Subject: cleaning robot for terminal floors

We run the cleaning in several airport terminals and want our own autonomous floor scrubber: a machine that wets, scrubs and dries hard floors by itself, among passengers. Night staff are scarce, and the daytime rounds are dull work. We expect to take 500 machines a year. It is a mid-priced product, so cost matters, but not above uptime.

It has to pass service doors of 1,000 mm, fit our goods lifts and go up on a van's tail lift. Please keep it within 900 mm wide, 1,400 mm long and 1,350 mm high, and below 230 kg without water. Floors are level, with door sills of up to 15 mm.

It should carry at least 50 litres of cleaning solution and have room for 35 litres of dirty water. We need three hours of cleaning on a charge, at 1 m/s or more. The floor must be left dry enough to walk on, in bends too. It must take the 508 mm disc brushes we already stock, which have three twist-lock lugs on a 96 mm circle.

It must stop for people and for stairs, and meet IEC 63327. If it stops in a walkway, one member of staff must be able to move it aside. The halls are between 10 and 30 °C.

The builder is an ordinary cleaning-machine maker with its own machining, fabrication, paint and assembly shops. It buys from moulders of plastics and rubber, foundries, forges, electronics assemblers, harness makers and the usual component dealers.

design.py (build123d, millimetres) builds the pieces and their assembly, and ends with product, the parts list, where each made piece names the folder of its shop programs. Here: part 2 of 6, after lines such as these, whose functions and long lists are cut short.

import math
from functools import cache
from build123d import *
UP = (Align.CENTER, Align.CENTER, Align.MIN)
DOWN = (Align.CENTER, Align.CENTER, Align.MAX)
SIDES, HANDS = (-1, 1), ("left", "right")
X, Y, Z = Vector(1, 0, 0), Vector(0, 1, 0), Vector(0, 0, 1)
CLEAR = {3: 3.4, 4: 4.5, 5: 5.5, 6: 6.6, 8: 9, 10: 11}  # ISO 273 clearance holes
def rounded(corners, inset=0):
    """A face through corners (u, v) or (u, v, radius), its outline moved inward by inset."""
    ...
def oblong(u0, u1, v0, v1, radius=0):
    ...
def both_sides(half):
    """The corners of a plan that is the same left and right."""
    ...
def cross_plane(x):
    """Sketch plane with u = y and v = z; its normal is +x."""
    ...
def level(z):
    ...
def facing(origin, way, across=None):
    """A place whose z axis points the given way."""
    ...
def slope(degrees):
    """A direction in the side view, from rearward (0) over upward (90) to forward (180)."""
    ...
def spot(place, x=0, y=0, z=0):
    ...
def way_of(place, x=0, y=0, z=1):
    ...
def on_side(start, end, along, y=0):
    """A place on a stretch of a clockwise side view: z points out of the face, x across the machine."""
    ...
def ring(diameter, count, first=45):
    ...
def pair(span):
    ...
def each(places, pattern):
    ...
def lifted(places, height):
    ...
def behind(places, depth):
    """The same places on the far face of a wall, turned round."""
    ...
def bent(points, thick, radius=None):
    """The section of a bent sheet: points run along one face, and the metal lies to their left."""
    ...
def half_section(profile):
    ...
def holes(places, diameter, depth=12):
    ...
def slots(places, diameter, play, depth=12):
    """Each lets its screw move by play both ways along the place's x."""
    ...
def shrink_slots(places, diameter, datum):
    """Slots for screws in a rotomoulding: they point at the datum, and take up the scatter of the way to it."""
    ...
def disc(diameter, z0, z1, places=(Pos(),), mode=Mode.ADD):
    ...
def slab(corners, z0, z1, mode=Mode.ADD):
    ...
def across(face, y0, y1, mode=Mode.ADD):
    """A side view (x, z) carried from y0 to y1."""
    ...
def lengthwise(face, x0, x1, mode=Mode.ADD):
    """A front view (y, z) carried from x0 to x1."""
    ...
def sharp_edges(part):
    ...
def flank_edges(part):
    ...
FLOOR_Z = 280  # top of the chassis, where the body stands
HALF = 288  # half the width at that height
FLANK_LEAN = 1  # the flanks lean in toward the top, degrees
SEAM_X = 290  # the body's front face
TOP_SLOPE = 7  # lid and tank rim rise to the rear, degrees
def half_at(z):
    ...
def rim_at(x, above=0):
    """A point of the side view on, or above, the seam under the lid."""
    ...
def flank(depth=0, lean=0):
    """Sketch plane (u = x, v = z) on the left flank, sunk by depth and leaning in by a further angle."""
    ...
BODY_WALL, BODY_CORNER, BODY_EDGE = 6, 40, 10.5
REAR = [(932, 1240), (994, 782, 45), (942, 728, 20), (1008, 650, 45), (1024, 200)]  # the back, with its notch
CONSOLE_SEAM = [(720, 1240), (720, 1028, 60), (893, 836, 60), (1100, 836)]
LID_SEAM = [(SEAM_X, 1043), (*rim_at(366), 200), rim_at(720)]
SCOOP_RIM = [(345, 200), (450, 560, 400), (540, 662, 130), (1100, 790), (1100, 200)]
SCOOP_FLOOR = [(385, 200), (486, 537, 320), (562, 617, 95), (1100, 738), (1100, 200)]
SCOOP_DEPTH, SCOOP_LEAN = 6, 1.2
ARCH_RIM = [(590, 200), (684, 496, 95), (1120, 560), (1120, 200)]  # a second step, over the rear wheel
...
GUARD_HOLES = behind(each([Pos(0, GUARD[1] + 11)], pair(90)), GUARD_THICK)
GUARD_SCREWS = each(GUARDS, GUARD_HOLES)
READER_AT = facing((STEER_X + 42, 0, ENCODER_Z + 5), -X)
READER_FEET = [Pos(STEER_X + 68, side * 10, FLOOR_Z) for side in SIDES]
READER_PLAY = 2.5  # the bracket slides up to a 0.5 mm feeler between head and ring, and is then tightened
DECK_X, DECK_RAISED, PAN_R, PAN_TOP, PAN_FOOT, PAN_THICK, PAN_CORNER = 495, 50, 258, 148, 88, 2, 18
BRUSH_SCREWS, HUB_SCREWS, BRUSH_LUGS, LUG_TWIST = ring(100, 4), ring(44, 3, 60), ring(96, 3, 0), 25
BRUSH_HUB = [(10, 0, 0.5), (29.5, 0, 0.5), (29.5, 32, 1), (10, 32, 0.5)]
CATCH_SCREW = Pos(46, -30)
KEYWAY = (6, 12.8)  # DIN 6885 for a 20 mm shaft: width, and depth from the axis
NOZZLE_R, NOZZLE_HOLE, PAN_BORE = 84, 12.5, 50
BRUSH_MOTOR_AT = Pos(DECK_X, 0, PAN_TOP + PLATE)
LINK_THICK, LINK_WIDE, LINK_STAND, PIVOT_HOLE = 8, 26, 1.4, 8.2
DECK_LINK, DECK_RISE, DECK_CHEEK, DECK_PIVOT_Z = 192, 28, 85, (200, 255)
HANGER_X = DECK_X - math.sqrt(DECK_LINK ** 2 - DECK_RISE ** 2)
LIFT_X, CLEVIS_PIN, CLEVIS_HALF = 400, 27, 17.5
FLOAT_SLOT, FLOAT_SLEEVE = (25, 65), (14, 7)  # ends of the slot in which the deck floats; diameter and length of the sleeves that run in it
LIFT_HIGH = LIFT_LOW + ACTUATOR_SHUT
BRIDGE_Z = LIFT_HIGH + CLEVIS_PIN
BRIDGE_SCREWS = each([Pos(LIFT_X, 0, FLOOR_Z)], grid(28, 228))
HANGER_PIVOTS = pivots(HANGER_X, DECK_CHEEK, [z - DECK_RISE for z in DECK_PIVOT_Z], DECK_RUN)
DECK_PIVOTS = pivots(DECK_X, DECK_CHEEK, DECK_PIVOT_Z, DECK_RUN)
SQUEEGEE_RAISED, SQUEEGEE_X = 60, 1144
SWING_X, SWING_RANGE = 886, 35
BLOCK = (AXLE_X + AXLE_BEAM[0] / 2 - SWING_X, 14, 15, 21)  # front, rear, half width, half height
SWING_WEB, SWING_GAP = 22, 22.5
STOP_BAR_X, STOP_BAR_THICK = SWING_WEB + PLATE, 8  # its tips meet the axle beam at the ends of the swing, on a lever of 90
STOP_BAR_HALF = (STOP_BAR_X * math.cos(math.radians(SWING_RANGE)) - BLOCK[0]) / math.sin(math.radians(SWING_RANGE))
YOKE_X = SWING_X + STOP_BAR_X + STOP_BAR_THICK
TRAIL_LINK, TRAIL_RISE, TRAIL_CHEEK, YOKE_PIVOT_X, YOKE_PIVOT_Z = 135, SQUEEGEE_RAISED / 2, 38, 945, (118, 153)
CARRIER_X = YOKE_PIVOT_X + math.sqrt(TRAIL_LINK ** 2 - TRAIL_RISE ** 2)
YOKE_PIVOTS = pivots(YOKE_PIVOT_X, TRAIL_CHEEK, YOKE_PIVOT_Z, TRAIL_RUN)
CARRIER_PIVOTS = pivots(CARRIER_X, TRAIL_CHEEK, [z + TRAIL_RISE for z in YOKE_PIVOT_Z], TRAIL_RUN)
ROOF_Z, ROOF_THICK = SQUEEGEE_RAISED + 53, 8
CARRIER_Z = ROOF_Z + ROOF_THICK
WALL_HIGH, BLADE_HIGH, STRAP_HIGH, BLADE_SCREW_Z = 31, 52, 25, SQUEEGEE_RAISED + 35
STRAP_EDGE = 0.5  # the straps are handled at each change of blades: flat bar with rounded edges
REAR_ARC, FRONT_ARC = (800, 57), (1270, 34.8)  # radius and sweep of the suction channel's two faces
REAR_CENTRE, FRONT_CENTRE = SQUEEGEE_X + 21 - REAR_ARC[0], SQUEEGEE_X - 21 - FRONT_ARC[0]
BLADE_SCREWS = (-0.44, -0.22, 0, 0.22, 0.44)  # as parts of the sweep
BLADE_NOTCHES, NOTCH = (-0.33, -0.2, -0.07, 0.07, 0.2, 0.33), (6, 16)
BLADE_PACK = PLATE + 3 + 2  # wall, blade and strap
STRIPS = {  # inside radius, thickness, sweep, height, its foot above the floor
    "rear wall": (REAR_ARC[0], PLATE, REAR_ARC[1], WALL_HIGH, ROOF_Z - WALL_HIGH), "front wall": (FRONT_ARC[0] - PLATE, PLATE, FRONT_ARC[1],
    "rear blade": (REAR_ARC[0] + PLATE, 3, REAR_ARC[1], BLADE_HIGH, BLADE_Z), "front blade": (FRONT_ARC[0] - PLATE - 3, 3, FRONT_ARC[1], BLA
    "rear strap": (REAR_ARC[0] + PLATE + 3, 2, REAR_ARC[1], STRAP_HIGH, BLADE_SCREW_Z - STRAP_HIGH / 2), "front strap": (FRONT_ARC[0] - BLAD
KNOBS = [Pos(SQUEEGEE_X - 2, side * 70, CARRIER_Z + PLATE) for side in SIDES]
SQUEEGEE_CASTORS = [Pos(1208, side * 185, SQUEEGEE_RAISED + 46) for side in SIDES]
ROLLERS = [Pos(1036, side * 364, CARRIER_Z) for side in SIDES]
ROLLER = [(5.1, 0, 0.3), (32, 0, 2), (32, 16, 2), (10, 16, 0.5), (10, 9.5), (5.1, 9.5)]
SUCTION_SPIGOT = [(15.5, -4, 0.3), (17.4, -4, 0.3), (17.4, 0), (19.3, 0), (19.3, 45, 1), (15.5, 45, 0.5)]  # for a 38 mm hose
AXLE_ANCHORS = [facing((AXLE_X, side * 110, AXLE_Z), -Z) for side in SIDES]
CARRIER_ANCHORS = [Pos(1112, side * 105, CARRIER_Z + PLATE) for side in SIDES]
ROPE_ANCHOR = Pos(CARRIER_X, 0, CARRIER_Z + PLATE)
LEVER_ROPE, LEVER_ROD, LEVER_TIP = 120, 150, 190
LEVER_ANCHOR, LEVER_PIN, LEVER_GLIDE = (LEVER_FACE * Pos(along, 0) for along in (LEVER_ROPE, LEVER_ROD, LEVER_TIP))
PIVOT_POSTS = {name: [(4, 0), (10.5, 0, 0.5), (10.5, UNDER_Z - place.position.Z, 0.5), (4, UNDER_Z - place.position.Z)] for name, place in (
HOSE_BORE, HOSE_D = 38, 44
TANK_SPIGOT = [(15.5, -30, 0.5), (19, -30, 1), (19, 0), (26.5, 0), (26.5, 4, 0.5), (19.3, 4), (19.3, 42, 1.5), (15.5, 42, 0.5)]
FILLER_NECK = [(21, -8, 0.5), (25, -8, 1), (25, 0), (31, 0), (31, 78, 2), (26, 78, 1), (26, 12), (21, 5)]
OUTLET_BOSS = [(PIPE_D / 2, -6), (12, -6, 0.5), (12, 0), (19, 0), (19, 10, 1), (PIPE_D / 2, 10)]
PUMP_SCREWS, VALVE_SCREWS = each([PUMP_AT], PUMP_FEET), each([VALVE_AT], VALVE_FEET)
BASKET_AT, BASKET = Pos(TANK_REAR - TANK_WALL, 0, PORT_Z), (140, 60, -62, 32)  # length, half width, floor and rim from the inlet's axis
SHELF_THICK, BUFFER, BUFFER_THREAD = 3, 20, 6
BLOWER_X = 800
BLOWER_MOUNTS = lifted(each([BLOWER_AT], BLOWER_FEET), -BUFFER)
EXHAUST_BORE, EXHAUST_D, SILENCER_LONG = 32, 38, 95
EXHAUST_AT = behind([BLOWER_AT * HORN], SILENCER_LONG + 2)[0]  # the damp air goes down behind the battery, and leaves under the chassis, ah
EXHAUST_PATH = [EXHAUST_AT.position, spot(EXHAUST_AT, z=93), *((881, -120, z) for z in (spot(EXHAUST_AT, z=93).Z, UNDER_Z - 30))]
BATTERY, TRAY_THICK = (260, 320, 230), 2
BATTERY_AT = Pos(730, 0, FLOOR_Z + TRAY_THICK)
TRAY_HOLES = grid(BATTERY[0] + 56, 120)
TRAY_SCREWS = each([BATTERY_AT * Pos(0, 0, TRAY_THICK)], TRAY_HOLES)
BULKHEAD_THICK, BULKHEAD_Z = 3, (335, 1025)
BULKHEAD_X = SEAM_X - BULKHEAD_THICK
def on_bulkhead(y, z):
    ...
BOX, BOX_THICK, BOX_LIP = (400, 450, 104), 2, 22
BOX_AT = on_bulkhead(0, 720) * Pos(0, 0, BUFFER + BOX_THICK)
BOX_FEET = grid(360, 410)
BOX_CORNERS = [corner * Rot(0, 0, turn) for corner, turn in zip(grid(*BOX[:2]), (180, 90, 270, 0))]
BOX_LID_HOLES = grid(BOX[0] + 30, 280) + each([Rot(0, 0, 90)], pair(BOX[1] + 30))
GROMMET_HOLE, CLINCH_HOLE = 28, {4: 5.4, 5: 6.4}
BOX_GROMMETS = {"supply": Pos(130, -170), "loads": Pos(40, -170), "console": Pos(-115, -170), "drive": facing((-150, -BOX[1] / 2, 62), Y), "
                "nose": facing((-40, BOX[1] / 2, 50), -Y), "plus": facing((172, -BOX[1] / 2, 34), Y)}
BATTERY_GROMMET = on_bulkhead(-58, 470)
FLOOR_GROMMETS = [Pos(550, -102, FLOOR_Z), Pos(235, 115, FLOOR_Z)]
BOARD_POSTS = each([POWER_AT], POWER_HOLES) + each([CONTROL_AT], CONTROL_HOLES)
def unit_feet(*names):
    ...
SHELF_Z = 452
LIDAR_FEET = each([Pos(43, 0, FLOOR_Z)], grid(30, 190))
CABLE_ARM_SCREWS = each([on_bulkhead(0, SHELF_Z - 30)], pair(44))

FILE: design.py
WHEEL_GROMMET = Pos(STEER_X, 0, SHELF_Z)


def under_chassis(x, y, run=X):
    return facing((x, y, UNDER_Z), -Z, run)


TIE_MOUNTS = {  # the copy that each is stuck on, and its place
    "fork": ("Fork crown-1", facing((STEER_X + 37, 0, CROWN_Z - FORK_THICK), -Z)), "leg": ("Fork leg-2", facing((STEER_X + 15, FORK_HALF + FORK_THICK, 165), Y, slope(60))),
    "blower": ("Battery strap-1", BATTERY_AT * Pos(-60, -65, BATTERY[2] + TRAY_THICK)), "console": ("Battery strap-1", BATTERY_AT * Pos(-60, 65, BATTERY[2] + TRAY_THICK)),
    "bridge": ("Lift bridge-1", Pos(LIFT_X, -50, BRIDGE_Z + PLATE)), "arm": ("Cable arm-1", Pos(STEER_X + 65, 0, SHELF_Z)),
    "box": ("Electronics box-1", BOX_AT * Pos(-60, -155) * Rot(0, 0, 90)), "lid": ("Box lid-1", BOX_AT * Pos(-60, 60, BOX[2] + 2 * BOX_THICK) * Rot(0, 0, 90)),
    "minus": ("Lift bridge-1", Pos(LIFT_X, 0, BRIDGE_Z + PLATE) * Rot(0, 0, 35)), "level": ("Lift bridge-1", Pos(LIFT_X, 50, BRIDGE_Z + PLATE))}
TIE_SADDLES = {"cross": under_chassis(255, 0, -Y),  # screwed on, where it is wet
               **{f"{name} {hand}": under_chassis(x, side * y, -Y if name == "middle" else X * side) for hand, side in zip(HANDS, SIDES)
                  for name, x, y in (("middle", 245, 150), ("front", 150, 190), ("side", 450, 225), ("rear", 724, 232))},
               "plus": on_bay(480, 445, -1)}
SADDLE_HOLE = Pos(0, 12)
*SADDLE_SCREWS, BAY_SADDLE_SCREW = each(TIE_SADDLES.values(), [SADDLE_HOLE])


# ---------------------------------------------------------------- rotomoulded pieces
def window(place, size, radius, depth=8):
    extrude(place * rounded(oblong(-size[0] / 2, size[0] / 2, -size[1] / 2, size[1] / 2, radius)), depth, both=True, mode=Mode.SUBTRACT)


def insert_room(size, wall, stock):
    """The domed pin that leaves an insert's hole, and the melt that gathers on it, a little thicker than the wall."""
    cover = 1.07 * wall
    radius, deep = INSERT[size][0] / 2 - stock + cover, INSERT[size][1] + cover
    root = [(radius, -wall - 1), (radius + 2, 1 - wall), (0, 1 - wall)] if wall else [(radius, 2), (0, 2)]
    return Solid.revolve(Plane.XZ * rounded([(0, -deep), (radius, -deep, radius - 0.5), *root]), 360, Axis.Z)


def moulded_round(form, inserts, inset, jigged=(), stock=JIG_STOCK):
    """The form less its pins. The melt covers each of them: the skin stays whole, and all of an insert's knurl lies in plastic."""
    with BuildPart() as skin:
        add(form)
        add([place * insert_room(size, inset, stock if place in jigged else 0) for size, places in inserts.items() for place in places], mode=Mode.SUBTRACT)
    return skin.part


def seat_depths(size):
    """A drilled seat ends 1 under its insert: the depths of its full diameter and of the drill's point."""
    diameter, _, long = INSERT[size]
    return long + 1, long + 1 + diameter / 2 / math.tan(math.radians(DRILL_POINT / 2))


def drilled_seats(places, size):
    radius, (full, point) = INSERT[size][0] / 2, seat_depths(size)
    for place in places:
        revolve(place * half_section([(0, -point), (radius, -full), (radius, 1), (0, 1)]), Axis(place.position, way_of(place)), mode=Mode.SUBTRACT)


def front_view(inset, half=half_at):
    return rounded([(-half(0), 0), (half(0), 0), (half(1400), 1400), (-half(1400), 1400)], inset)


def trunk(inset, half=half_at):
    """The block from which body and console are cut: leaning flanks, the notched back and its round corners."""
    with BuildPart() as block:
        across(rounded([(0, REAR[0][1]), *REAR, (0, REAR[-1][1])], inset), -400, 400)
        lengthwise(front_view(inset, half), -10, 1200, Mode.INTERSECT)
        fillet([e for e in flank_edges(block.part) if e.bounding_box().min.X > SEAM_X], BODY_CORNER - inset)
    return block.part


def bay(inset):
    """The room for battery and recovery tank. It is open to the front, so that a two-part mould draws"""
    with BuildPart() as room:
        ends = []
        for x in (SEAM_X - 30, BAY_REAR + inset):
            low, high = bay_half(x, BAY_LOW), bay_half(x)
            half = [(low, 200), (low, LEDGE_Z, 11), (high, LEDGE_Z, 12), (high, 1300)]
            ends.append(cross_plane(x) * rounded(half + [(-c[0], *c[1:]) for c in half[::-1]], -inset))
        loft(ends, ruled=True)
        fillet(room.faces().sort_by(Axis.X)[-1].edges(), 10 + inset)
    return room.part


def stay_pockets(inset):
    """They taper toward the rear, and draw with the bay's core."""
    small, large, deep = CUP
    with BuildPart() as groove:
        loft([cross_plane(x) * rounded([(y - z * math.tan(GROOVE_LEAN), GROOVE_Z + z, *r) for y, z, *r in both_sides([(BAY_LOW - 20, mouth), (GROOVE_Y, floor, 8)])], -inset)
              for x, mouth, floor in GROOVE], ruled=True)
        split(bisect_by=cross_plane(GROOVE_END + inset), keep=Keep.BOTTOM)
        fillet([e for e in groove.faces().sort_by(Axis.X)[-1].edges() if (e @ 0.5).Y > BAY_LOW], 6 + inset)
    with BuildPart() as cup:
        revolve(Plane.XZ * rounded([(-small, 0, 8), (small, 0, 8), (large, deep), (-large, deep)], -inset).split(Plane.YZ), Axis.Z)
    return [groove.part, groove.part.mirror(Plane.XZ), *(place * cup.part for place in CUPS)]


@cache
def body_form(inset):
    pockets = stay_pockets(inset)
    with BuildPart() as scoop:
        loft([flank(inset - 2) * rounded(SCOOP_RIM), flank(inset + SCOOP_DEPTH, SCOOP_LEAN) * rounded(SCOOP_FLOOR)])
        loft([flank(inset + SCOOP_DEPTH - 1, SCOOP_LEAN) * rounded(ARCH_RIM), flank(inset + SCOOP_DEPTH + ARCH_DEPTH, SCOOP_LEAN) * rounded(ARCH_FLOOR)])
        loft([flank(inset + SCOOP_DEPTH + depth, SCOOP_LEAN) * rounded(edge) for depth, edge in ((PANEL_DEPTH, PANEL_TOP), (ARCH_DEPTH + 0.5, PANEL_FOOT))], mode=Mode.SUBTRACT)
    with BuildPart() as body:
        add(trunk(inset))
        across(rounded([(SEAM_X, FLOOR_Z - 30), *LID_SEAM, *CONSOLE_SEAM[1:], (1100, FLOOR_Z - 30)], inset), -400, 400, Mode.INTERSECT)
        add(bay(inset), mode=Mode.SUBTRACT)
        lengthwise(rounded(oblong(-25, DRAIN_Y + 25, HOSE_Z - 28, HOSE_Z + 28, 25), -inset), BAY_REAR - 20, 1100, Mode.SUBTRACT)
        fillet([e for e in sharp_edges(body.part) if (e @ 0.5).Z > FLOOR_Z], BODY_EDGE - inset)
        add(pockets, mode=Mode.SUBTRACT)
        fillet([e for e in sharp_edges(body.part) if (e @ 0.5).Z > FLOOR_Z and (e @ 0.5).X < BAY_REAR + 20], BODY_EDGE - 1 - inset)
        add([scoop.part, scoop.part.mirror(Plane.XZ)], mode=Mode.SUBTRACT)
        split(bisect_by=level(FLOOR_Z + inset))
        fillet(body.faces().sort_by(Axis.Z)[0].edges(), BODY_EDGE - inset)
    return body.part


BODY_INSERTS = {8: BODY_BOLTS, 6: BULKHEAD_BOLTS + TIES_ON_BODY + each(STRAPS, pair(STRAP_SPAN)[:1]) + HINGES_ON_BODY + each(TANK_FEET, [FOOT_ON_LEDGE]),
                5: SHELF_SCREWS + [LEVEL_CLIP_AT, BAY_SADDLE_SCREW]}
BODY_HOLES = [([OUTLET_AT, LEVEL_BOSS_AT], 24), ([CLEAN_FLOAT_AT], FLOAT_HOLE), (STAYS, STAY_D + 0.5)]


def make_main_body():
    with BuildPart() as body:
        add(moulded_round(body_form(0), BODY_INSERTS, 0, HINGES_ON_BODY, BODY_JIG_STOCK))
        add(moulded_round(body_form(BODY_WALL), BODY_INSERTS, BODY_WALL, HINGES_ON_BODY, BODY_JIG_STOCK), mode=Mode.SUBTRACT)
        drilled_seats(HINGES_ON_BODY, 6)
        holes([FILLER_AT], FILLER_HOLE, 9)
        for places, diameter in BODY_HOLES:
            holes(places, diameter, 9)
    return body.part


def tank_form(inset):
    section = rounded(both_sides([(-20, 80), *RIB_SECTION]), -inset).vertices().sort_by(Axis.Y)[1:-1]
    with BuildPart() as bead:
        slab(oblong(0, 1000, -400, 400), section[0].Y, section[-1].Y)
        loft([level(v.Y) * rounded(oblong(TANK_SIDE[0][0], TANK_REAR, -TANK_HALF, TANK_HALF, 9 + v.X - inset), v.X) for v in section], ruled=True, mode=Mode.SUBTRACT)
    with BuildPart() as sump:
        across(rounded(SUMP_SIDE, inset), -TANK_HALF, TANK_HALF)
        lengthwise(rounded(SUMP_FRONT, inset), SEAM_X, TANK_REAR, Mode.INTERSECT)
    (high, deep, play), (_, y, z) = PEG_NOTCH, TANK_PEGS[1].position
    with BuildPart() as notch:
        lengthwise(rounded(oblong(y - PEG_D / 2 - play, HALF, z - high / 2, z + high / 2, 9), -inset), SEAM_X, TANK_SIDE[0][0] + deep + inset)
        fillet(notch.faces().sort_by(Axis.X)[-1].edges(), 5 + inset)
    with BuildPart() as tank:
        across(rounded(TANK_SIDE, inset), inset - TANK_HALF, TANK_HALF - inset)
        fillet(flank_edges(tank.part), 8 - inset)
        add(sump.part)
        with Locations(*[(0, 0, z) for z in TANK_RIBS]):
            add(bead.part, mode=Mode.SUBTRACT)
        add([notch.part, notch.part.mirror(Plane.XZ)], mode=Mode.SUBTRACT)
        if not inset:
            fillet([e for e in sharp_edges(tank.part) if abs((e @ 0.5).Z - z) < high], 6)
    return tank.part


TANK_INSERTS = {6: each(TANK_FEET, [FOOT_ON_TANK])}
TANK_HOLES = [(TANK_PORTS, 38), ([DIRTY_FLOAT_AT], FLOAT_HOLE), ([BASKET_PIN_AT], 6)]


def make_recovery_tank():
    with BuildPart() as tank:
        add(moulded_round(tank_form(0), TANK_INSERTS, 0))
        add(moulded_round(tank_form(TANK_WALL), TANK_INSERTS, TANK_WALL), mode=Mode.SUBTRACT)
        window(TANK_MOUTH_AT, TANK_MOUTH, 30, 10)
        for places, diameter in TANK_HOLES:
            holes(places, diameter, 10)
    return tank.part


def pad(place, size, radius, high, run, inset, root=1):
    """A raised panel on a face: size and radius of its top, its height, and the width of its sloping edge. Turned round and taken away, it is a sunk one."""
    lean = run / high
    top = oblong(-size[0] / 2, size[0] / 2, -size[1] / 2, size[1] / 2, radius)
    with BuildPart() as panel:
        loft([place * Pos(0, 0, z) * rounded(top, (z - high) * lean + inset * math.hypot(1, lean)) for z in (-max(inset, 0) - root, high - inset)], ruled=True)
    return panel.part


def lid_form(inset):
    dish = pad(*LID_DISH, inset)
    with BuildPart() as lid:
        across(rounded([*LID_TOP, (800, 950), (240, 950)], inset), -400, 400)
        lengthwise(front_view(inset), 0, 1200, Mode.INTERSECT)
        fillet([e for e in flank_edges(lid.part) if e.bounding_box().min.Z > 1000], LID_CORNER - inset)
        across(rounded([*LID_UNDER, rim_at(TIE_X - LID_GAP, LID_GAP), (TIE_X - LID_GAP, 1300), (SEAM_X - 25, 1300)], inset), -400, 400, Mode.INTERSECT)
        fillet(sharp_edges(lid.part), 6 - inset)
        add(dish)
    return lid.part


LID_INSERTS = {6: HINGES_ON_LID + LANYARD_EYES[:1], 5: each([CAP_AT], CAP_HOLES)}


def make_lid():
    with BuildPart() as lid:
        add(moulded_round(lid_form(0), LID_INSERTS, 0, HINGES_ON_LID))
        add(moulded_round(lid_form(LID_WALL), LID_INSERTS, LID_WALL, HINGES_ON_LID), mode=Mode.SUBTRACT)
        drilled_seats(HINGES_ON_LID, 6)
        holes([LID_VENT_AT], LID_VENT, 8)
    return lid.part


@cache
def console_form(inset):
    wide, high, deep = SCREEN_CASE
    surrounds = [pad(place, *SIDE_PAD, inset, root=5) for place in lifted(SIDE_CAMERAS, -SIDE_PAD[2])]
    with BuildPart() as neck:
        across(rounded(NECK_SIDE, inset), inset - NECK_HALF, NECK_HALF - inset)
        fillet(neck.edges(), 12 - inset)
    with BuildPart() as case:
        with Locations(SCREEN_AT * Pos(0, 0, -deep / 2)):
            Box(wide - 2 * inset, high - 2 * inset, deep - 2 * inset)
        fillet(case.edges(), 13 - inset)
    with BuildPart() as console:
        add(trunk(inset, lambda z: CONSOLE_HALF))
        across(rounded([(TIE_X, CONSOLE_TOP), *CONSOLE_SEAM[1:], (1100, CONSOLE_TOP)], inset), -400, 400, Mode.INTERSECT)
        fillet(sharp_edges(console.part), 9 - inset)
        add([neck.part, case.part])
        fillet(sharp_edges(console.part), 3 + inset)
        add(surrounds)
    return console.part


CONSOLE_INSERTS = {6: TIES_ON_CONSOLE + each(STRAPS, pair(STRAP_SPAN)[1:]) + each(GRIPS, pair(GRIP_SPAN)) + LANYARD_EYES[1:], 5: [DRAIN_CLIP_AT], 4: SCREEN_HOLES}
CONSOLE_HOLES = [(each(SIDE_CAMERAS, pair(SIDE_SPAN)), CLEAR[4]), (SIDE_EYES + each(GRIPS, [GRIP_STEM]), STEM_HOLE), (CONSOLE_DRAINS, 8),
                 ([BEACON_AT, REAR_STOP_AT, KEY_AT, SOCKET_AT, SPEAKER_AT], 22.5)]


def make_console():
    with BuildPart() as console:
        add(moulded_round(console_form(0), CONSOLE_INSERTS, 0, SCREEN_HOLES))
        add(moulded_round(console_form(CONSOLE_WALL), CONSOLE_INSERTS, CONSOLE_WALL, SCREEN_HOLES), mode=Mode.SUBTRACT)
        drilled_seats(SCREEN_HOLES, 4)
        window(SCREEN_AT, SCREEN_CUT, 6)
        window(CONSOLE_HATCH, HATCH_CUT, 20, 17)
        for place in SIDE_CAMERAS:
            window(place, SIDE_SLOT, SIDE_CORNER)
        for places, diameter in CONSOLE_HOLES:
            holes(places, diameter, 8)
    return console.part


# ---------------------------------------------------------------- thermoformed pieces
def swelling(side, half, inset):
    """A raised shape on the nose: a side view with drafted cheeks and round edges."""
    with BuildPart() as shape:
        across(rounded(side, inset), -200, 200)
        extrude(rounded(both_sides([(0, half), (420, half + 30)]), inset), 1300, dir=Z, mode=Mode.INTERSECT)
        fillet(flank_edges(shape.part), 10 - inset)
        split(bisect_by=cross_plane(330), keep=Keep.BOTTOM)
    return shape.part


@cache
def nose_form(inset):
    bevel, chin = (math.tan(math.radians(a)) for a in (NOSE_BEVEL, CHIN_SLOPE))
    face = NOSE_FACE - inset * math.tan(math.radians(NOSE_BEVEL / 2))
    knee = CHIN_Z - inset * math.tan(math.radians(CHIN_SLOPE / 2))
    recess = on_side(*NOSE_SIDE[:2], 400)
    sunk = pad(behind([BROW_AT], 0)[0], *BROW_PANEL, -inset)
    with BuildPart() as nose:
        across(rounded(NOSE_SIDE, inset), -300, 300)
        for side in SIDES:
            cheek = nose.faces().sort_by(Axis.Y)[-(side > 0)]
            chamfer([e for e in cheek.edges() if (e @ 0.5).X < 390 and (e @ 0.5).Z > NOSE_FOOT], (300 - face) * bevel, 300 - face, reference=cheek)
            split(bisect_by=Plane(on_cover(SEAM_X, FLOOR_Z, side)).offset(-inset), keep=Keep.BOTTOM)
        slab(oblong(0, 330, -400, 400), NOSE_FOOT - 25, 1300, Mode.INTERSECT)
        fillet([e for e in sharp_edges(nose.part) if (e @ 0.5).X < 329 and (e @ 0.5).Z > NOSE_FOOT], 22 - inset)
        loft([recess * Pos(0, 0, -depth - inset) * rounded(oblong(-200, 200, -225, 260, 60), 2.5 * (depth + 1) - inset / 5) for depth in (-1, 13)], mode=Mode.SUBTRACT)
        loft([Pos(max(z - knee, 0) * chin, 0, z) * rounded(both_sides(CHIN_PLAN), inset) for z in (NOSE_FOOT - 25, knee, 590)], ruled=True)
        for side_view, half in ((SPINE_SIDE, 72), (BEAK_SIDE, 68), (RIB_SIDE, 22)):
            add(swelling(side_view, half, inset))
            fillet([e for e in sharp_edges(nose.part) if e.bounding_box().size.Y < 200 and abs((e @ 0.5).Y) < 110 and 440 < (e @ 0.5).Z and (e @ 0.5).X < 329], 5 + inset)
        add(sunk, mode=Mode.SUBTRACT)
        split(bisect_by=cross_plane(NOSE_REAR + 20), keep=Keep.BOTTOM)
    return nose.part


NOSE_HOLES = [(NOSE_SCREWS, CLEAR[5]), (each(NOSE_CAMERAS, pair(CAMERA_SPAN)), CLEAR[4]), ([FRONT_STOP_AT], 22.5), ([STRIP_AT], 14)]


def make_nose():
    with BuildPart() as nose:
        add(nose_form(0))
        slab(oblong(0, NOSE_REAR, -400, 400), NOSE_FOOT, 1300, Mode.INTERSECT)
        add(nose_form(COVER_WALL), mode=Mode.SUBTRACT)
        window(LIDAR_WINDOW_AT, LIDAR_WINDOW, 10)
        window(POD_HATCH_AT, POD_HATCH, 5, 6)
        for place in NOSE_CAMERAS:
            window(place, CAMERA_WINDOW, 6, 6)
        for places, diameter in NOSE_HOLES:
            holes(places, diameter, 7)
    return nose.part


def pod_form(inset):
    with BuildPart() as pod:
        across(rounded(POD_SIDE, inset), -100, 100)
        lengthwise(rounded([(-75, -30), (75, -30), (66, 90), (-66, 90)], inset), -50, 150, Mode.INTERSECT)
        fillet([e for e in flank_edges(pod.part) if e.bounding_box().max.Z > -10], 10 - inset)
    return pod.part


def make_camera_pod():
    with BuildPart() as pod:
        add(pod_form(0))
        split(bisect_by=Plane.XY)
        add(pod_form(POD_WALL), mode=Mode.SUBTRACT)
        window(POD_CAMERA, CAMERA_WINDOW, 6, 5)
        holes(each([POD_CAMERA], pair(CAMERA_SPAN)), CLEAR[4], 5)
    return pod.part


CAP_RIM = both_sides([(-170, 72, 34), (-90, 184, 20), (112, 184, 20), (162, 117, 34)])


def cap_form(inset):
    taper = math.radians(CAP_TAPER)
    with BuildPart() as cap:
        loft([level(z) * rounded([(*c[:2], c[2] + 15) for c in both_sides(CAP_PLAN)], inset / math.cos(taper) + z * math.tan(taper)) for z in (-5, 72)], ruled=True)
        split(bisect_by=Plane((0, 0, CAP_HIGH), z_dir=slope(90 - TOP_SLOPE)).offset(-inset), keep=Keep.BOTTOM)
        fillet(cap.faces().sort_by(Axis.Z)[-1].edges(), 13 - inset)
        slab(oblong(-200, 200, -210, 210), -15, CAP_WALL - inset)
    return cap.part


def make_lid_cap():
    with BuildPart() as cap:
        add(cap_form(0))
        slab(CAP_RIM, -1, 100, Mode.INTERSECT)
        add(cap_form(CAP_WALL), mode=Mode.SUBTRACT)
        holes(CAP_HOLES, CAP_HOLE, 5)
    return cap.part


def cover_form(inset):
    with BuildPart() as cover:
        extrude(level(COVER_FOOT - 25) * rounded(both_sides(COVER_PLAN), inset), 400, dir=Z)
        split(bisect_by=Plane((COVER_REAR, 0, COVER_TOP), z_dir=slope(90 + COVER_DRAFT)).offset(-inset), keep=Keep.BOTTOM)
        fillet([e for e in cover.faces().sort_by(Axis.Z)[-1].edges() if (e @ 0.5).X < COVER_PLAN[-1][0] - 1], 10 - inset)
    return cover.part


COVER_HOLES = [(COVER_SCREWS, CLEAR[5]), (FRONT_SONARS + FRONT_LAMPS, STEM_HOLE)]


def make_front_cover():
    with BuildPart() as cover:
        add(cover_form(0))
        slab(oblong(0, COVER_REAR, -400, 400), COVER_FOOT, 400, Mode.INTERSECT)
        add(cover_form(COVER_WALL), mode=Mode.SUBTRACT)
        across(rounded(COVER_ARCH), -400, 400, Mode.SUBTRACT)
        slab(COVER_THROAT, FLOOR_Z, 400, Mode.SUBTRACT)
        for places, diameter in COVER_HOLES:
            holes(places, diameter, 7)
    return cover.part


def skirt_form(side, inset):
    seat = SKIRT_SCREWS[3 * (side > 0)] * Pos(0, 0, -inset)
    with BuildPart() as skirt:
        extrude(level(120) * rounded([(c[0], side * c[1], *c[2:]) for c in SKIRT_PLAN], inset), 175, dir=Z)
        with Locations(seat):  # a dimple brings the front screw down on the rail
            Cone(7 + inset / 4, 7 + inset / 4 + 2 * 8, 8, align=UP, mode=Mode.SUBTRACT)
    return skirt.part


def skirt_holes(side):
    return [([p for p in places if p.position.Y * side > 0], d) for places, d in ((SKIRT_SCREWS, CLEAR[5]), (SKIRT_SONARS + SKIRT_LAMPS, STEM_HOLE))]


def side_skirt(side):
    with BuildPart() as skirt:
        add(skirt_form(side, 0))
        add(skirt_form(side, SKIRT_WALL), mode=Mode.SUBTRACT)
        slab(oblong(SEAM_X + 1, 1100, side * SKIRT_END, side * 400), 0, SKIRT_TOP, Mode.INTERSECT)
        across(rounded(SKIRT_EDGE), -400, 400, Mode.SUBTRACT)
        for places, diameter in skirt_holes(side):
            holes(places, diameter, 6)
    return skirt.part


def make_left_skirt():
    return side_skirt(-1)


def make_right_skirt():
    return side_skirt(1)

# ---------------------------------------------------------------- chassis
def make_chassis():
    with BuildPart() as chassis:
        slab(both_sides(CHASSIS_PLAN), UNDER_Z, FLOOR_Z)
        lengthwise(bent([(RAIL_Y, RAIL_Z), (RAIL_Y, FLOOR_Z), (-RAIL_Y, FLOOR_Z), (-RAIL_Y, RAIL_Z)], CHASSIS_THICK), *RAIL_X)
        across(bent([(TAIL_X, RAIL_Z), (TAIL_X, FLOOR_Z), (990, FLOOR_Z)], CHASSIS_THICK), -232, 232)
        slab(DECK_OPENING, RAIL_Z, FLOOR_Z, Mode.SUBTRACT)
        for places, diameter in (([STEER_AT], 2 * HOUSING[3][0] + 0.3), ([STEER_MOTOR_AT], 32.3), (each([STEER_AT], HOUSING_SCREWS), CLEAR[6]),
                                 (each([STEER_MOTOR_AT], STEER_MOTOR_SCREWS), CLEAR[5]), (STOP_SCREWS, PIVOT_HOLE)):
            holes(lifted(places, FLOOR_Z), diameter)
        shrink_slots(BODY_BOLTS, 10, BODY_DATUM)
        holes([OUTLET_AT], 54)
        holes(BRIDGE_SCREWS + TRAY_SCREWS, 6)
        holes(READER_FEET + LIDAR_FEET + SKIRT_SCREWS + PUMP_SCREWS + VALVE_SCREWS + GUARD_SCREWS + SADDLE_SCREWS, 5)
        holes([facing((DECK_X, side * RAIL_Y, DECK_PIVOT_Z[1]), Y) for side in SIDES], PIN_DRIVER_HOLE)
        holes([Pos(*EXHAUST_PATH[-1][:2], FLOOR_Z)], EXHAUST_D + 1)
        holes(SKIRT_SONARS + SKIRT_LAMPS + [facing(p.position, Y) for p in FRONT_SONARS[2::3]], STEM_HOLE + 4, 16)
        holes(REAR_SONARS, STEM_HOLE)
        holes(FLOOR_GROMMETS, GROMMET_HOLE)
    return chassis.part


def make_cross_member():
    inside = RAIL_Y - CHASSIS_THICK
    half = [(inside - 8, UNDER_Z), (inside, UNDER_Z - 8), (inside, RAIL_Z), (130, RAIL_Z - 26, 60)]
    with BuildPart() as member:
        lengthwise(rounded(half + [(-c[0], *c[1:]) for c in half[::-1]]), CROSS_X, CROSS_X + CROSS_THICK)
        holes(CROSS_WAYS, 24)
    return member.part


def make_bumper_cheek():
    with BuildPart() as cheek:
        across(rounded(CHEEK_SIDE), -CHASSIS_THICK / 2, CHASSIS_THICK / 2)
        holes([facing((FRONT_SONARS[2].position.X, 0, FRONT_SONARS[2].position.Z), Y)], STEM_HOLE + 8)
    return cheek.part


def square_tube(size, wall, long):
    with BuildPart() as tube:
        with BuildSketch():
            RectangleRounded(size, size, 1.5 * wall)
            RectangleRounded(size - 2 * wall, size - 2 * wall, 0.5 * wall, mode=Mode.SUBTRACT)
        extrude(amount=long)
    return tube.part


def make_bumper_post():
    with BuildPart() as post:
        add(square_tube(*BUMPER_POST))
        holes(POST_HOLES, 5, 7)
    return post.part


POST_HOLES = [BUMPER_POSTS[0].inverse() * p for p in lifted(COVER_SCREWS[::2], -COVER_WALL)]
AXLE_BEAM_AT = facing((AXLE_X, -HANGER_Y, BEAM_Z), Y)
BEAM_HOLES = [AXLE_BEAM_AT.inverse() * p for p in AXLE_ANCHORS]


def make_axle_beam():
    with BuildPart() as beam:
        add(square_tube(*AXLE_BEAM))
        holes(BEAM_HOLES, 5, 7)
    return beam.part


def make_bumper_plate():
    with BuildPart() as plate:
        slab(both_sides(BUMPER_PLAN), 0, PLATE)
        slab(oblong(STEER_X - 103, 400, -104, 104, 103), 0, PLATE, Mode.SUBTRACT)
        holes(TIP_CASTORS, TIP_WELL, 70)
        holes([EDGE_LEAD], STEM_HOLE + 0.5, 60)
        holes([p for p in SADDLE_SCREWS if p.position.X < BUMPER_PLAN[-1][0]], DRIVER_HOLE, FLOOR_Z)
        holes(BUMPER_DRAINS, CLEAR[6])
    return plate.part


def make_castor_shelf():
    with BuildPart() as shelf:
        slab(CASTOR_SHELF, -CHASSIS_THICK / 2, CHASSIS_THICK / 2)
        holes(TIP_CASTORS[1:], 16.5, 70)
    return shelf.part


def make_axle_hanger():
    with BuildPart() as hanger:
        slab([(-36, -28, 22), (36, -28, 22), (55, UNDER_Z - AXLE_Z), (-55, UNDER_Z - AXLE_Z)], 0, HANGER_THICK)
        holes([Pos()], 22)
    return hanger.part


def turned(profile):
    with BuildPart() as piece:
        revolve(half_section(profile), Axis.Z)
    return piece.part


def make_stub_axle():
    with BuildPart() as stub:
        revolve(half_section(STUB), Axis.Z)
        holes([Pos(0, 0, STUB[-1][1])], 8, STUB_THREAD)
        holes([Pos(0, 0, STUB[-1][1])], 6.8, STUB_THREAD + 4)
    return stub.part


@cache
def make_wheel_hub():
    with BuildPart() as hub:
        revolve(Plane.XZ * rounded(HUB_SECTION), Axis.Z)
        for turn in ring(0, 8):  # ribs on the inner side
            extrude(turn * (cross_plane(25.5) * rounded([(-0.9, 8), (0.9, 8), (1.3, 35), (-1.3, 35)])), 35, dir=way_of(turn, 1, 0, 0))
            extrude(turn * (cross_plane(60) * rounded([(-0.9, 8), (0.9, 8), (1.42, 43.1), (-1.42, 43.1)])), 25, dir=way_of(turn, 1, 0, 0))
        revolve(half_section([(40, 38), (61, 38), (77, WHEEL_WIDE), (40, WHEEL_WIDE)]), Axis.Z, mode=Mode.SUBTRACT)
    return hub.part


def make_tyre():
    with BuildPart() as tyre:
        revolve(Plane.XZ * rounded(TYRE_SECTION), Axis.Z)
    return tyre.part


# ---------------------------------------------------------------- steering
def make_fork_crown():
    with BuildPart() as crown:
        Box(FORK_LONG, 2 * (FORK_HALF + FORK_THICK + 4), FORK_THICK, align=DOWN)
        fillet(crown.edges().filter_by(Axis.Z), 4)
        holes([Pos()], 25)
        holes(FORK_SCREWS, CLEAR[8])
    return crown.part


def make_fork_leg():
    half, top = FORK_LONG / 2, CROWN_Z - FORK_THICK - AXLE_Z
    with BuildPart() as leg:
        with BuildSketch():
            add(rounded([(-26, -20, 8), (26, -20, 8), (half, 90, 40), (half, top), (-half, top), (-half, 90, 40)]))
        extrude(amount=FORK_THICK)
        with BuildSketch():  # the drop-out holds the axle by its flats
            with Locations((0, -20)):
                SlotCenterToCenter(40, DRIVE_AXLE, rotation=90)
                Rectangle(DRIVE_FLATS + 0.2, 80, mode=Mode.INTERSECT)
        extrude(amount=FORK_THICK, mode=Mode.SUBTRACT)
    return leg.part


def make_steering_post():
    with BuildPart() as post:
        revolve(half_section(POST), Axis.Z)
        holes(lifted(FORK_SCREWS, GEAR_Z), CLEAR[8])
    return post.part


def make_steering_housing():
    with BuildPart() as housing:
        revolve(half_section(HOUSING), Axis.Z)
        holes(lifted(HOUSING_SCREWS, UNDER_Z), 6)
    return housing.part


def teeth(count):
    """An involute wheel of 20 degrees, with a tooth on +x."""
    pitch = MODULE * count / 2
    base, tip, root = pitch * math.cos(math.radians(20)), pitch + MODULE, pitch - 1.25 * MODULE

    def involute(radius):
        angle = math.acos(min(base / radius, 1))
        return math.tan(angle) - angle

    def point(radius, tooth, side):
        angle = 2 * math.pi * tooth / count + side * ((math.pi * MODULE / 2 - BACKLASH) / (2 * pitch) + involute(pitch) - involute(radius))
        return Vector(radius * math.cos(angle), radius * math.sin(angle))

    start = max(base, root)
    radii, edges = [start + (tip - start) * (k / 4) ** 1.5 for k in range(5)], []
    for k in range(count):
        edges += [Edge.make_spline([point(r, k, side) for r in radii]) for side in SIDES]
        edges += [Edge.make_line(point(root, k, side), point(start, k, side)) for side in SIDES if base > root]
        edges += [Edge.make_three_point_arc(*(point(tip, k, side) for side in (-1, 0, 1))), Edge.make_three_point_arc(point(root, k, 1), point(root, k + 0.5, 0), point(root, k + 1, -1))]
    return Face(Wire(edges))


def make_steering_gear():
    with BuildPart() as gear:
        extrude(teeth(GEAR_TEETH), GEAR_WIDE, dir=Z)
        holes([Pos()], 2 * GEAR_BLANK[0][0], GEAR_WIDE)
        chamfer([e for e in gear.edges() if e.is_closed], GEAR_BLANK[0][2])
        holes(FORK_SCREWS + STOP_PIN, 8, GEAR_WIDE)
    return gear.part


def make_steering_pinion():
    with BuildPart() as pinion:
        extrude(teeth(PINION_TEETH), PINION_WIDE, dir=Z)
        holes([Pos()], 20, PINION_WIDE)
        revolve(half_section([PINION_BLANK[0], (PINION_BLANK[3][0], 0), *PINION_BLANK[4:]]), Axis.Z)
        holes([PINION_SCREW], 6)
    return pinion.part


def make_gear_guard():
    half, wide, deep = GUARD
    with BuildPart() as guard:
        across(bent([(-half, -1), (-half, -deep), (half, -deep), (half, -1)], GUARD_THICK), 0.5, wide - 5)
        lengthwise(bent([(50, -deep), (wide, -deep), (wide, -GUARD_THICK), (wide + 20, -GUARD_THICK)], GUARD_THICK), 5 - half, half - 5)
        with Locations(*each([Pos(0, wide + 10)], pair(2 * half))):
            Box(56, 28, 16, mode=Mode.SUBTRACT)
        holes([Pos(0, 0, -deep)], 84)
        holes(GUARD_HOLES, CLEAR[5])
    return guard.part


def make_encoder_bracket():
    x = READER_AT.position.X
    with BuildPart() as bracket:
        across(bent([(x, ENCODER_Z + 15), (x, FLOOR_Z), (x + 38, FLOOR_Z)], 3), -20, 20)
        slots(READER_FEET, CLEAR[5], READER_PLAY)
        holes(each([READER_AT], pair(24)), CLEAR[3])
    return bracket.part


# ---------------------------------------------------------------- deck
def channel(half, back, tips):
    """The section of a U of 5 mm plate: its outer half width, and the heights of its back and of its tips."""
    points = [(-half, tips), (-half, back), (half, back), (half, tips)]
    return bent(points if tips > back else points[::-1], PLATE)


def link(long):
    with BuildPart() as bar:
        with BuildSketch():
            with Locations((long / 2, 0)):
                SlotCenterToCenter(long, LINK_WIDE)
        extrude(amount=LINK_THICK)
        holes([Pos(), Pos(long, 0)], 12)
    return bar.part


def make_deck_link():
    return link(DECK_LINK)


def make_link_hanger():
    with BuildPart() as hanger:
        lengthwise(channel(DECK_CHEEK, UNDER_Z, HANGER_PIVOTS[0].position.Z - 14), HANGER_X - 24, HANGER_X + 16)
        holes(HANGER_PIVOTS, PIVOT_HOLE)
    return hanger.part


def make_deck_bracket():
    with BuildPart() as bracket:
        slab(both_sides([(LIFT_X - 24, 28, 8), (DECK_X - 50, 68, 10), (DECK_X + 66, 68, 25)]), PAN_TOP, PAN_TOP + PLATE)
        lengthwise(channel(DECK_CHEEK, PAN_TOP, DECK_PIVOT_Z[1] + 13), DECK_X - 30, DECK_X + 30)
        holes(DECK_PIVOTS, PIVOT_HOLE)
        holes([BRUSH_MOTOR_AT], 48.3)
        holes(each([BRUSH_MOTOR_AT], BRUSH_SCREWS), CLEAR[8])
    return bracket.part


def make_clevis():
    with BuildPart() as clevis:
        lengthwise(channel(CLEVIS_HALF, 0, CLEVIS_PIN + 13), -15, 15)
        for side, diameter in ((-1, 10.2), (1, PIVOT_HOLE)):
            holes([facing((0, side * CLEVIS_HALF, CLEVIS_PIN), Y)], diameter)
    return clevis.part


def make_lift_cheek():
    low, high = FLOAT_SLOT
    with BuildPart() as cheek:
        with BuildSketch():
            add(rounded([(-17, 0), (17, 0), (17, high + 17, 15), (-17, high + 17, 15)]))
            with Locations((0, (low + high) / 2)):
                SlotCenterToCenter(high - low, FLOAT_SLEEVE[0] + 0.3, rotation=90, mode=Mode.SUBTRACT)
        extrude(amount=PLATE)
    return cheek.part


def make_lift_bridge():
    half = [(128, FLOOR_Z), (90, FLOOR_Z), (72, BRIDGE_Z)]
    lean = (half[1][0] - half[2][0]) / (BRIDGE_Z - FLOOR_Z)
    with BuildPart() as bridge:
        lengthwise(bent([(-y, z) for y, z in half] + half[::-1], PLATE), LIFT_X - 26, LIFT_X + 26)
        holes(BRIDGE_SCREWS, CLEAR[6])
        holes([facing((LIFT_X, side * (half[2][0] + lean * CLEVIS_PIN), LIFT_HIGH), (0, side, lean)) for side in SIDES], 18)  # for the key of the clevis pin
    return bridge.part


def make_deck_pan():
    with BuildPart() as pan:
        revolve(Plane.XZ * bent([(PAN_BORE / 2, 0), (PAN_R, 0), (PAN_R, PAN_TOP - PAN_FOOT)], PAN_THICK, PAN_CORNER), Axis.Z)
        holes(BRUSH_SCREWS, CLEAR[8])
        holes([Pos(NOZZLE_R, 0)], NOZZLE_HOLE)
    return pan.part


def make_brush_hub():
    with BuildPart() as hub:
        revolve(half_section(BRUSH_HUB), Axis.Z)
        slab(oblong(0, KEYWAY[1], -KEYWAY[0] / 2, KEYWAY[0] / 2), 0, 40, Mode.SUBTRACT)
        holes(HUB_SCREWS, 6, 14)
        holes(HUB_SCREWS, 5, 18)
    return hub.part


def make_drive_plate():
    with BuildPart() as plate:
        with BuildSketch():
            Circle(66)
            for k in range(3):
                SlotArc(CenterArc((0, 0), BRUSH_LUGS[0].position.X, 120 * k, LUG_TWIST), 10.3, mode=Mode.SUBTRACT)
        extrude(amount=PLATE)
        holes(each([Rot(0, 0, LUG_TWIST)], BRUSH_LUGS), 17)
        holes(HUB_SCREWS, CLEAR[6])
        holes([Pos()], CLEAR[8])
        holes([CATCH_SCREW], 4)
    return plate.part


# ---------------------------------------------------------------- squeegee
def make_swing_block():
    front, rear, half, high = BLOCK
    with BuildPart() as block:
        slab(oblong(front, rear, -half, half), -high, high)
        holes([Pos()], 12, high)
    return block.part


def make_swing_fork():
    out, web = SWING_GAP + PLATE, SWING_WEB + PLATE
    with BuildPart() as fork:
        across(bent([(-16, -out), (web, -out), (web, out), (-16, out)], PLATE), -17, 17)
        slab([(-16, -17, 14), (60, -17), (60, 17), (-16, 17, 14)], -40, 40, Mode.INTERSECT)
        holes([Pos(0, 0, out)], 10.2)
        holes([Pos(0, 0, -out)], PIVOT_HOLE)
    return fork.part


def make_stop_bar():
    half = [(30, -20, 10), (STOP_BAR_HALF, 0), (STOP_BAR_HALF, 17), (30, 30, 10)]
    with BuildPart() as bar:
        lengthwise(rounded(half + [(-c[0], *c[1:]) for c in half[::-1]]), STOP_BAR_X, STOP_BAR_X + STOP_BAR_THICK)
    return bar.part


def make_link_yoke():
    with BuildPart() as yoke:
        extrude(Plane((0, 0, YOKE_PIVOT_Z[0] - 15), -Y, Z) * channel(TRAIL_CHEEK, YOKE_X, YOKE_PIVOT_X + 14), YOKE_PIVOT_Z[1] - YOKE_PIVOT_Z[0] + 30, dir=Z)
        holes(YOKE_PIVOTS, PIVOT_HOLE)
    return yoke.part


def make_trailing_link():
    return link(TRAIL_LINK)


def make_carrier():
    with BuildPart() as carrier:
        lengthwise(channel(TRAIL_CHEEK, CARRIER_Z, CARRIER_PIVOTS[-1].position.Z + 13), CARRIER_X - 15, CARRIER_X + 15)
        slab(both_sides([(CARRIER_X, 18), (1100, 18, 5), (1100, 118, 8), (1160, 118, 25), (1160, 27, 5), (1117, 27, 22)]), CARRIER_Z, CARRIER_Z + PLATE)
        holes(CARRIER_PIVOTS, PIVOT_HOLE)
        with Locations(*each(KNOBS, [Pos(20, 0)])):  # the slots are open to the rear: a snagged squeegee pulls out with its knobs
            Box(40, CLEAR[8], 4 * PLATE, mode=Mode.SUBTRACT)
        holes(KNOBS, CLEAR[8])
        holes(CARRIER_ANCHORS, 5)
        holes([ROPE_ANCHOR], CLEAR[5])
    return carrier.part


def make_squeegee_top():
    with BuildPart() as top:
        with BuildSketch(level(ROOF_Z)):
            with Locations((REAR_CENTRE, 0)):
                Circle(REAR_ARC[0] + BLADE_PACK)
            with Locations((FRONT_CENTRE, 0)):
                Circle(FRONT_ARC[0] - BLADE_PACK, mode=Mode.SUBTRACT)
            with Locations((SQUEEGEE_X, 0)):
                Rectangle(400, 776, mode=Mode.INTERSECT)
            with Locations(*[(p.position.X - 33, p.position.Y) for p in SQUEEGEE_CASTORS]):
                SlotCenterToCenter(66, 34)
            with Locations(*[(p.position.X + 14, p.position.Y) for p in ROLLERS]):
                SlotCenterToCenter(28, 30)
        extrude(amount=ROOF_THICK)
        holes([Pos(SQUEEGEE_X, 0, ROOF_Z)], 35)
        holes(KNOBS + ROLLERS, 8, 20)
        holes(SQUEEGEE_CASTORS, 10.5, 20)
    return top.part


def curved_strip(name):
    radius, thick, sweep, high, foot = STRIPS[name]
    with BuildPart() as strip:
        section = rounded(oblong(radius, radius + thick, 0, high, STRAP_EDGE if "strap" in name else 0))
        revolve(Rot(0, 0, -sweep / 2) * (Plane.XZ * section), Axis.Z, sweep)
        holes([Rot(0, 0, k * sweep) * facing((radius, 0, BLADE_SCREW_Z - foot), X) for k in BLADE_SCREWS], 5 if "wall" in name else 6)
        if name == "front blade":
            with Locations(*[Rot(0, 0, k * sweep) * Pos(radius, 0) for k in BLADE_NOTCHES]):
                Box(12, NOTCH[0], 2 * NOTCH[1], mode=Mode.SUBTRACT)
    return strip.part


def make_rear_wall():
    return curved_strip("rear wall")


def make_front_wall():
    return curved_strip("front wall")


def make_rear_blade():
    return curved_strip("rear blade")


def make_front_blade():
    return curved_strip("front blade")


def make_rear_strap():
    return curved_strip("rear strap")


def make_front_strap():
    return curved_strip("front strap")


def make_lift_lever():
    with BuildPart() as lever:
        with BuildSketch():
            with Locations((LEVER_TIP / 2, 0)):
                SlotCenterToCenter(LEVER_TIP, LINK_WIDE)
        extrude(amount=LINK_THICK)
        for along, diameter in ((0, 12), (LEVER_ROPE, CLEAR[5]), (LEVER_ROD, 8), (LEVER_TIP, 12)):
            holes([Pos(along, 0)], diameter)
    return lever.part


def make_lever_guide():
    """A stirrup under the lever's tip; it takes the rope's downward pull."""
    foot, y = spot(LEVER_GLIDE, z=1.3 + PLATE).Z, LEVER_GLIDE.position.Y
    with BuildPart() as guide:
        across(bent([(SWING_X - 74, UNDER_Z), (SWING_X - 74, foot), (SWING_X + 74, foot), (SWING_X + 74, UNDER_Z)], PLATE), y - 22, y + 18)
    return guide.part


def make_lever_post():
    return turned(PIVOT_POSTS["lever"])


def make_actuator_post():
    return turned(PIVOT_POSTS["actuator"])


def make_guard_roller():
    return turned(ROLLER)


def make_suction_spigot():
    return turned(SUCTION_SPIGOT)


def make_wheel_spacer():
    return turned(WHEEL_SPACER)


# ---------------------------------------------------------------- tank fittings and inner sheet metal
def make_tank_spigot():
    return turned(TANK_SPIGOT)


def make_filler_neck():
    return turned(FILLER_NECK)


def make_outlet_boss():
    return turned(OUTLET_BOSS)


def make_tank_stay():
    with BuildPart() as stay:
        disc(STAY_D, -STAY_SPAN, STAY_PROUD)
    return stay.part


def make_tank_peg():
    with BuildPart() as peg:
        revolve(half_section(TANK_PEG), Axis.Z)
        holes([Pos(0, 0, PEG_LONG)], 8, PEG_THREAD)
        holes([Pos(0, 0, PEG_LONG)], 6.8, PEG_THREAD + 4)
    return peg.part


def make_tank_foot():
    long, wide, high = TANK_FOOT
    with BuildPart() as foot:
        across(bent([(0, high), (0, 0), (long, 0)], TANK_FOOT_THICK, 4), -wide / 2, wide / 2)
        holes([FOOT_ON_TANK], 7)
        slots([FOOT_ON_LEDGE], CLEAR[6], 3)
    return foot.part


def frame(outside, inside, radius, thick):
    with BuildPart() as flat:
        with BuildSketch():
            RectangleRounded(*outside, radius + (outside[0] - inside[0]) / 4)
            RectangleRounded(*inside, radius, mode=Mode.SUBTRACT)
        extrude(amount=thick)
    return flat.part


def rim_seal():
    """A push-on channel that grips the tank's mouth. Its tapered lip leans outward: the lid lays it down, and the vacuum presses it on."""
    def mouth(grow):
        return oblong(-TANK_MOUTH[0] / 2 - grow, TANK_MOUTH[0] / 2 + grow, -TANK_MOUTH[1] / 2 - grow, TANK_MOUTH[1] / 2 + grow, 30 + grow)

    root, tip, reach, nip = SEAL_LIP
    with BuildPart() as seal:
        for low, high, mode in ((root, tip, Mode.ADD), (0, 0, Mode.SUBTRACT)):
            loft([level(2) * rounded(mouth(low)), level(TANK_GAP + LID_GAP + nip) * rounded(mouth(high + reach))], ruled=True, mode=mode)
        slab(mouth(root + 3), 0, 2)
        slab(mouth(0), -TANK_WALL, 0)
        slab(mouth(3), -TANK_WALL - 2, -TANK_WALL)
        slab(mouth(-3), -15, 15, Mode.SUBTRACT)
    return seal.part


def make_debris_basket():
    """The jet strikes the far wall under a hood, and drops its litter on the perforated floor."""
    long, half, floor, top = BASKET
    with BuildPart() as basket:
        across(bent([(60 - long, top + 4), (-long, top + 4), (-long, floor), (0, floor), (0, top)], 1.5), 4 - half, half - 4)
        lengthwise(bent([(-half, top), (-half, floor), (half, floor), (half, top)], 1.5), 4 - long, -4)
        with Locations((-long / 2, 0, floor)):
            with GridLocations(11, 11, 11, 9):
                Cylinder(2.25, 6, mode=Mode.SUBTRACT)
        holes([facing((0, 0, 0), X)], HOSE_BORE + 0.6)
        holes([BASKET_AT.inverse() * BASKET_PIN_AT], 6)
    return basket.part


def make_blower_shelf():
    with BuildPart() as shelf:
        slab(both_sides([(707, 170, 4), (746, 170, 4), *((x, bay_half(x) - 14, 6) for x in (746, 888))]), LEDGE_Z, LEDGE_Z + SHELF_THICK)
        across(bent([(730, LEDGE_Z + SHELF_THICK), (698, LEDGE_Z + SHELF_THICK), (698, LEDGE_Z - 20)], SHELF_THICK), -162, 162)
        slab(oblong(745, 920, -28, DRAIN_Y + 28, 15), LEDGE_Z, LEDGE_Z + 10, Mode.SUBTRACT)
        extrude(Pos(*tuple(EXHAUST_AT.position)[:2], LEDGE_Z) * Rot(0, 0, 50) * rounded(oblong(-21, 80, -21, 21, 20)), 10, dir=Z, mode=Mode.SUBTRACT)
        holes([Pos(BLOWER_X, BLOWER_Y, LEDGE_Z)], 80)
        holes(BLOWER_MOUNTS, CLEAR[6])
        slots(each(SHELF_SCREWS, [Rot(0, 0, 90)]), CLEAR[5], 2)
    return shelf.part


def make_battery_tray():
    half = BATTERY[1] / 2 + TRAY_THICK + 0.3
    with BuildPart() as tray:
        lengthwise(bent([(-half, 30), (-half, -TRAY_THICK), (half, -TRAY_THICK), (half, 30)], TRAY_THICK), -BATTERY[0] / 2 - 38, BATTERY[0] / 2 + 38)
        holes(TRAY_HOLES, CLEAR[6])
        x, y, _ = Vector(EXHAUST_PATH[-1]) - BATTERY_AT.position
        slab(oblong(x - 23, x + 60, y - 23, y + 23, 22), -5, 5, Mode.SUBTRACT)
    return tray.part


def make_battery_strap():
    half = [(BATTERY[0] / 2 + 38, 0), (BATTERY[0] / 2 + 12, 0), (BATTERY[0] / 2 + 0.5, BATTERY[2])]
    with BuildPart() as strap:
        across(bent([(-x, z) for x, z in half] + half[::-1], TRAY_THICK), -85, 85)
        holes(TRAY_HOLES, 7)
    return strap.part


def make_bulkhead():
    lean = math.radians(FLANK_LEAN)
    edge = half_at(400) - COVER_WALL
    rise = Vector(0, -math.sin(lean), math.cos(lean))
    with BuildPart() as flange:
        extrude(Plane((SEAM_X, edge, 400), X, rise) * bent([(0, -20), (0, 0), (-38, -38 * math.tan(math.radians(COVER_DRAFT)))], BULKHEAD_THICK), 560, dir=rise)
    with BuildPart() as bulkhead:
        half = [(half_at(z) - COVER_WALL - 9, z, 8) for z in BULKHEAD_Z]
        lengthwise(rounded(half + [(-y, z, r) for y, z, r in half[::-1]]), BULKHEAD_X, SEAM_X)
        add([flange.part, flange.part.mirror(Plane.XZ)])
        window(on_bulkhead(0, 710), (320, 390), 20)
        shrink_slots(BULKHEAD_BOLTS, 7.5, BULKHEAD_DATUM)
        holes(TANK_PEGS, CLEAR[8])
        holes([BATTERY_GROMMET], GROMMET_HOLE)
        holes(lifted(each([BOX_AT], BOX_FEET), -BUFFER), CLEAR[6])
        holes(NOSE_SCREWS + CABLE_ARM_SCREWS, CLINCH_HOLE[5])
        holes(unit_feet("drive", "modem", "fuse", "contactor"), CLINCH_HOLE[4])
    return bulkhead.part

def make_electronics_box():
    wide, high, deep = BOX

    def hat(inside):
        half = [(inside / 2 + BOX_THICK + BOX_LIP, deep - BOX_THICK), (inside / 2 + BOX_THICK, deep - BOX_THICK), (inside / 2 + BOX_THICK, -BOX_THICK)]
        return bent([(-u, z) for u, z in half] + half[::-1], BOX_THICK)

    with BuildPart() as box:
        across(hat(wide), 3 - high / 2, high / 2 - 3)
        lengthwise(hat(high), 3 - wide / 2, wide / 2 - 3)
        rim = BOX_THICK + BOX_LIP
        mitre = [(4.5, -4), (rim, -4), (rim, rim - 8), (rim - 3.7, rim - 4.3), (4.5, 3.9)]
        for corner in BOX_CORNERS:
            for outline in (mitre, [(v, u) for u, v in mitre]):
                extrude(corner * Pos(0, 0, deep) * rounded(outline), BOX_THICK, dir=-Z)
        holes(BOX_FEET, CLEAR[6])
        holes(BOX_GROMMETS.values(), GROMMET_HOLE)
        holes(BOARD_POSTS, 4.2)
        holes(lifted(BOX_LID_HOLES, deep) + each([BOX_AT.inverse()], unit_feet("computer", "converter", "relay")), CLINCH_HOLE[4])
    return box.part


BOX_RIM = [size + 2 * (BOX_THICK + BOX_LIP) for size in BOX[:2]]


def corner_seal():
    """The sealant that closes a corner of the box and the mitre of its rim."""
    tip = BOX_THICK + BOX_LIP - 4
    with BuildPart() as bead:
        slab(oblong(-3, BOX_THICK, -3, BOX_THICK), -BOX_THICK, BOX[2])
        slab([(-3, -3), (4.5, -3), (4.5, 3.9), (tip + 0.3, tip - 0.3), (tip - 0.3, tip + 0.3), (3.9, 4.5), (-3, 4.5)], BOX[2] - BOX_THICK, BOX[2])
    return bead.part


def make_box_gasket():
    with BuildPart() as gasket:
        add(frame(BOX_RIM, [size + 8 for size in BOX[:2]], 3, GASKET))
        holes(BOX_LID_HOLES, 5)
    return gasket.part
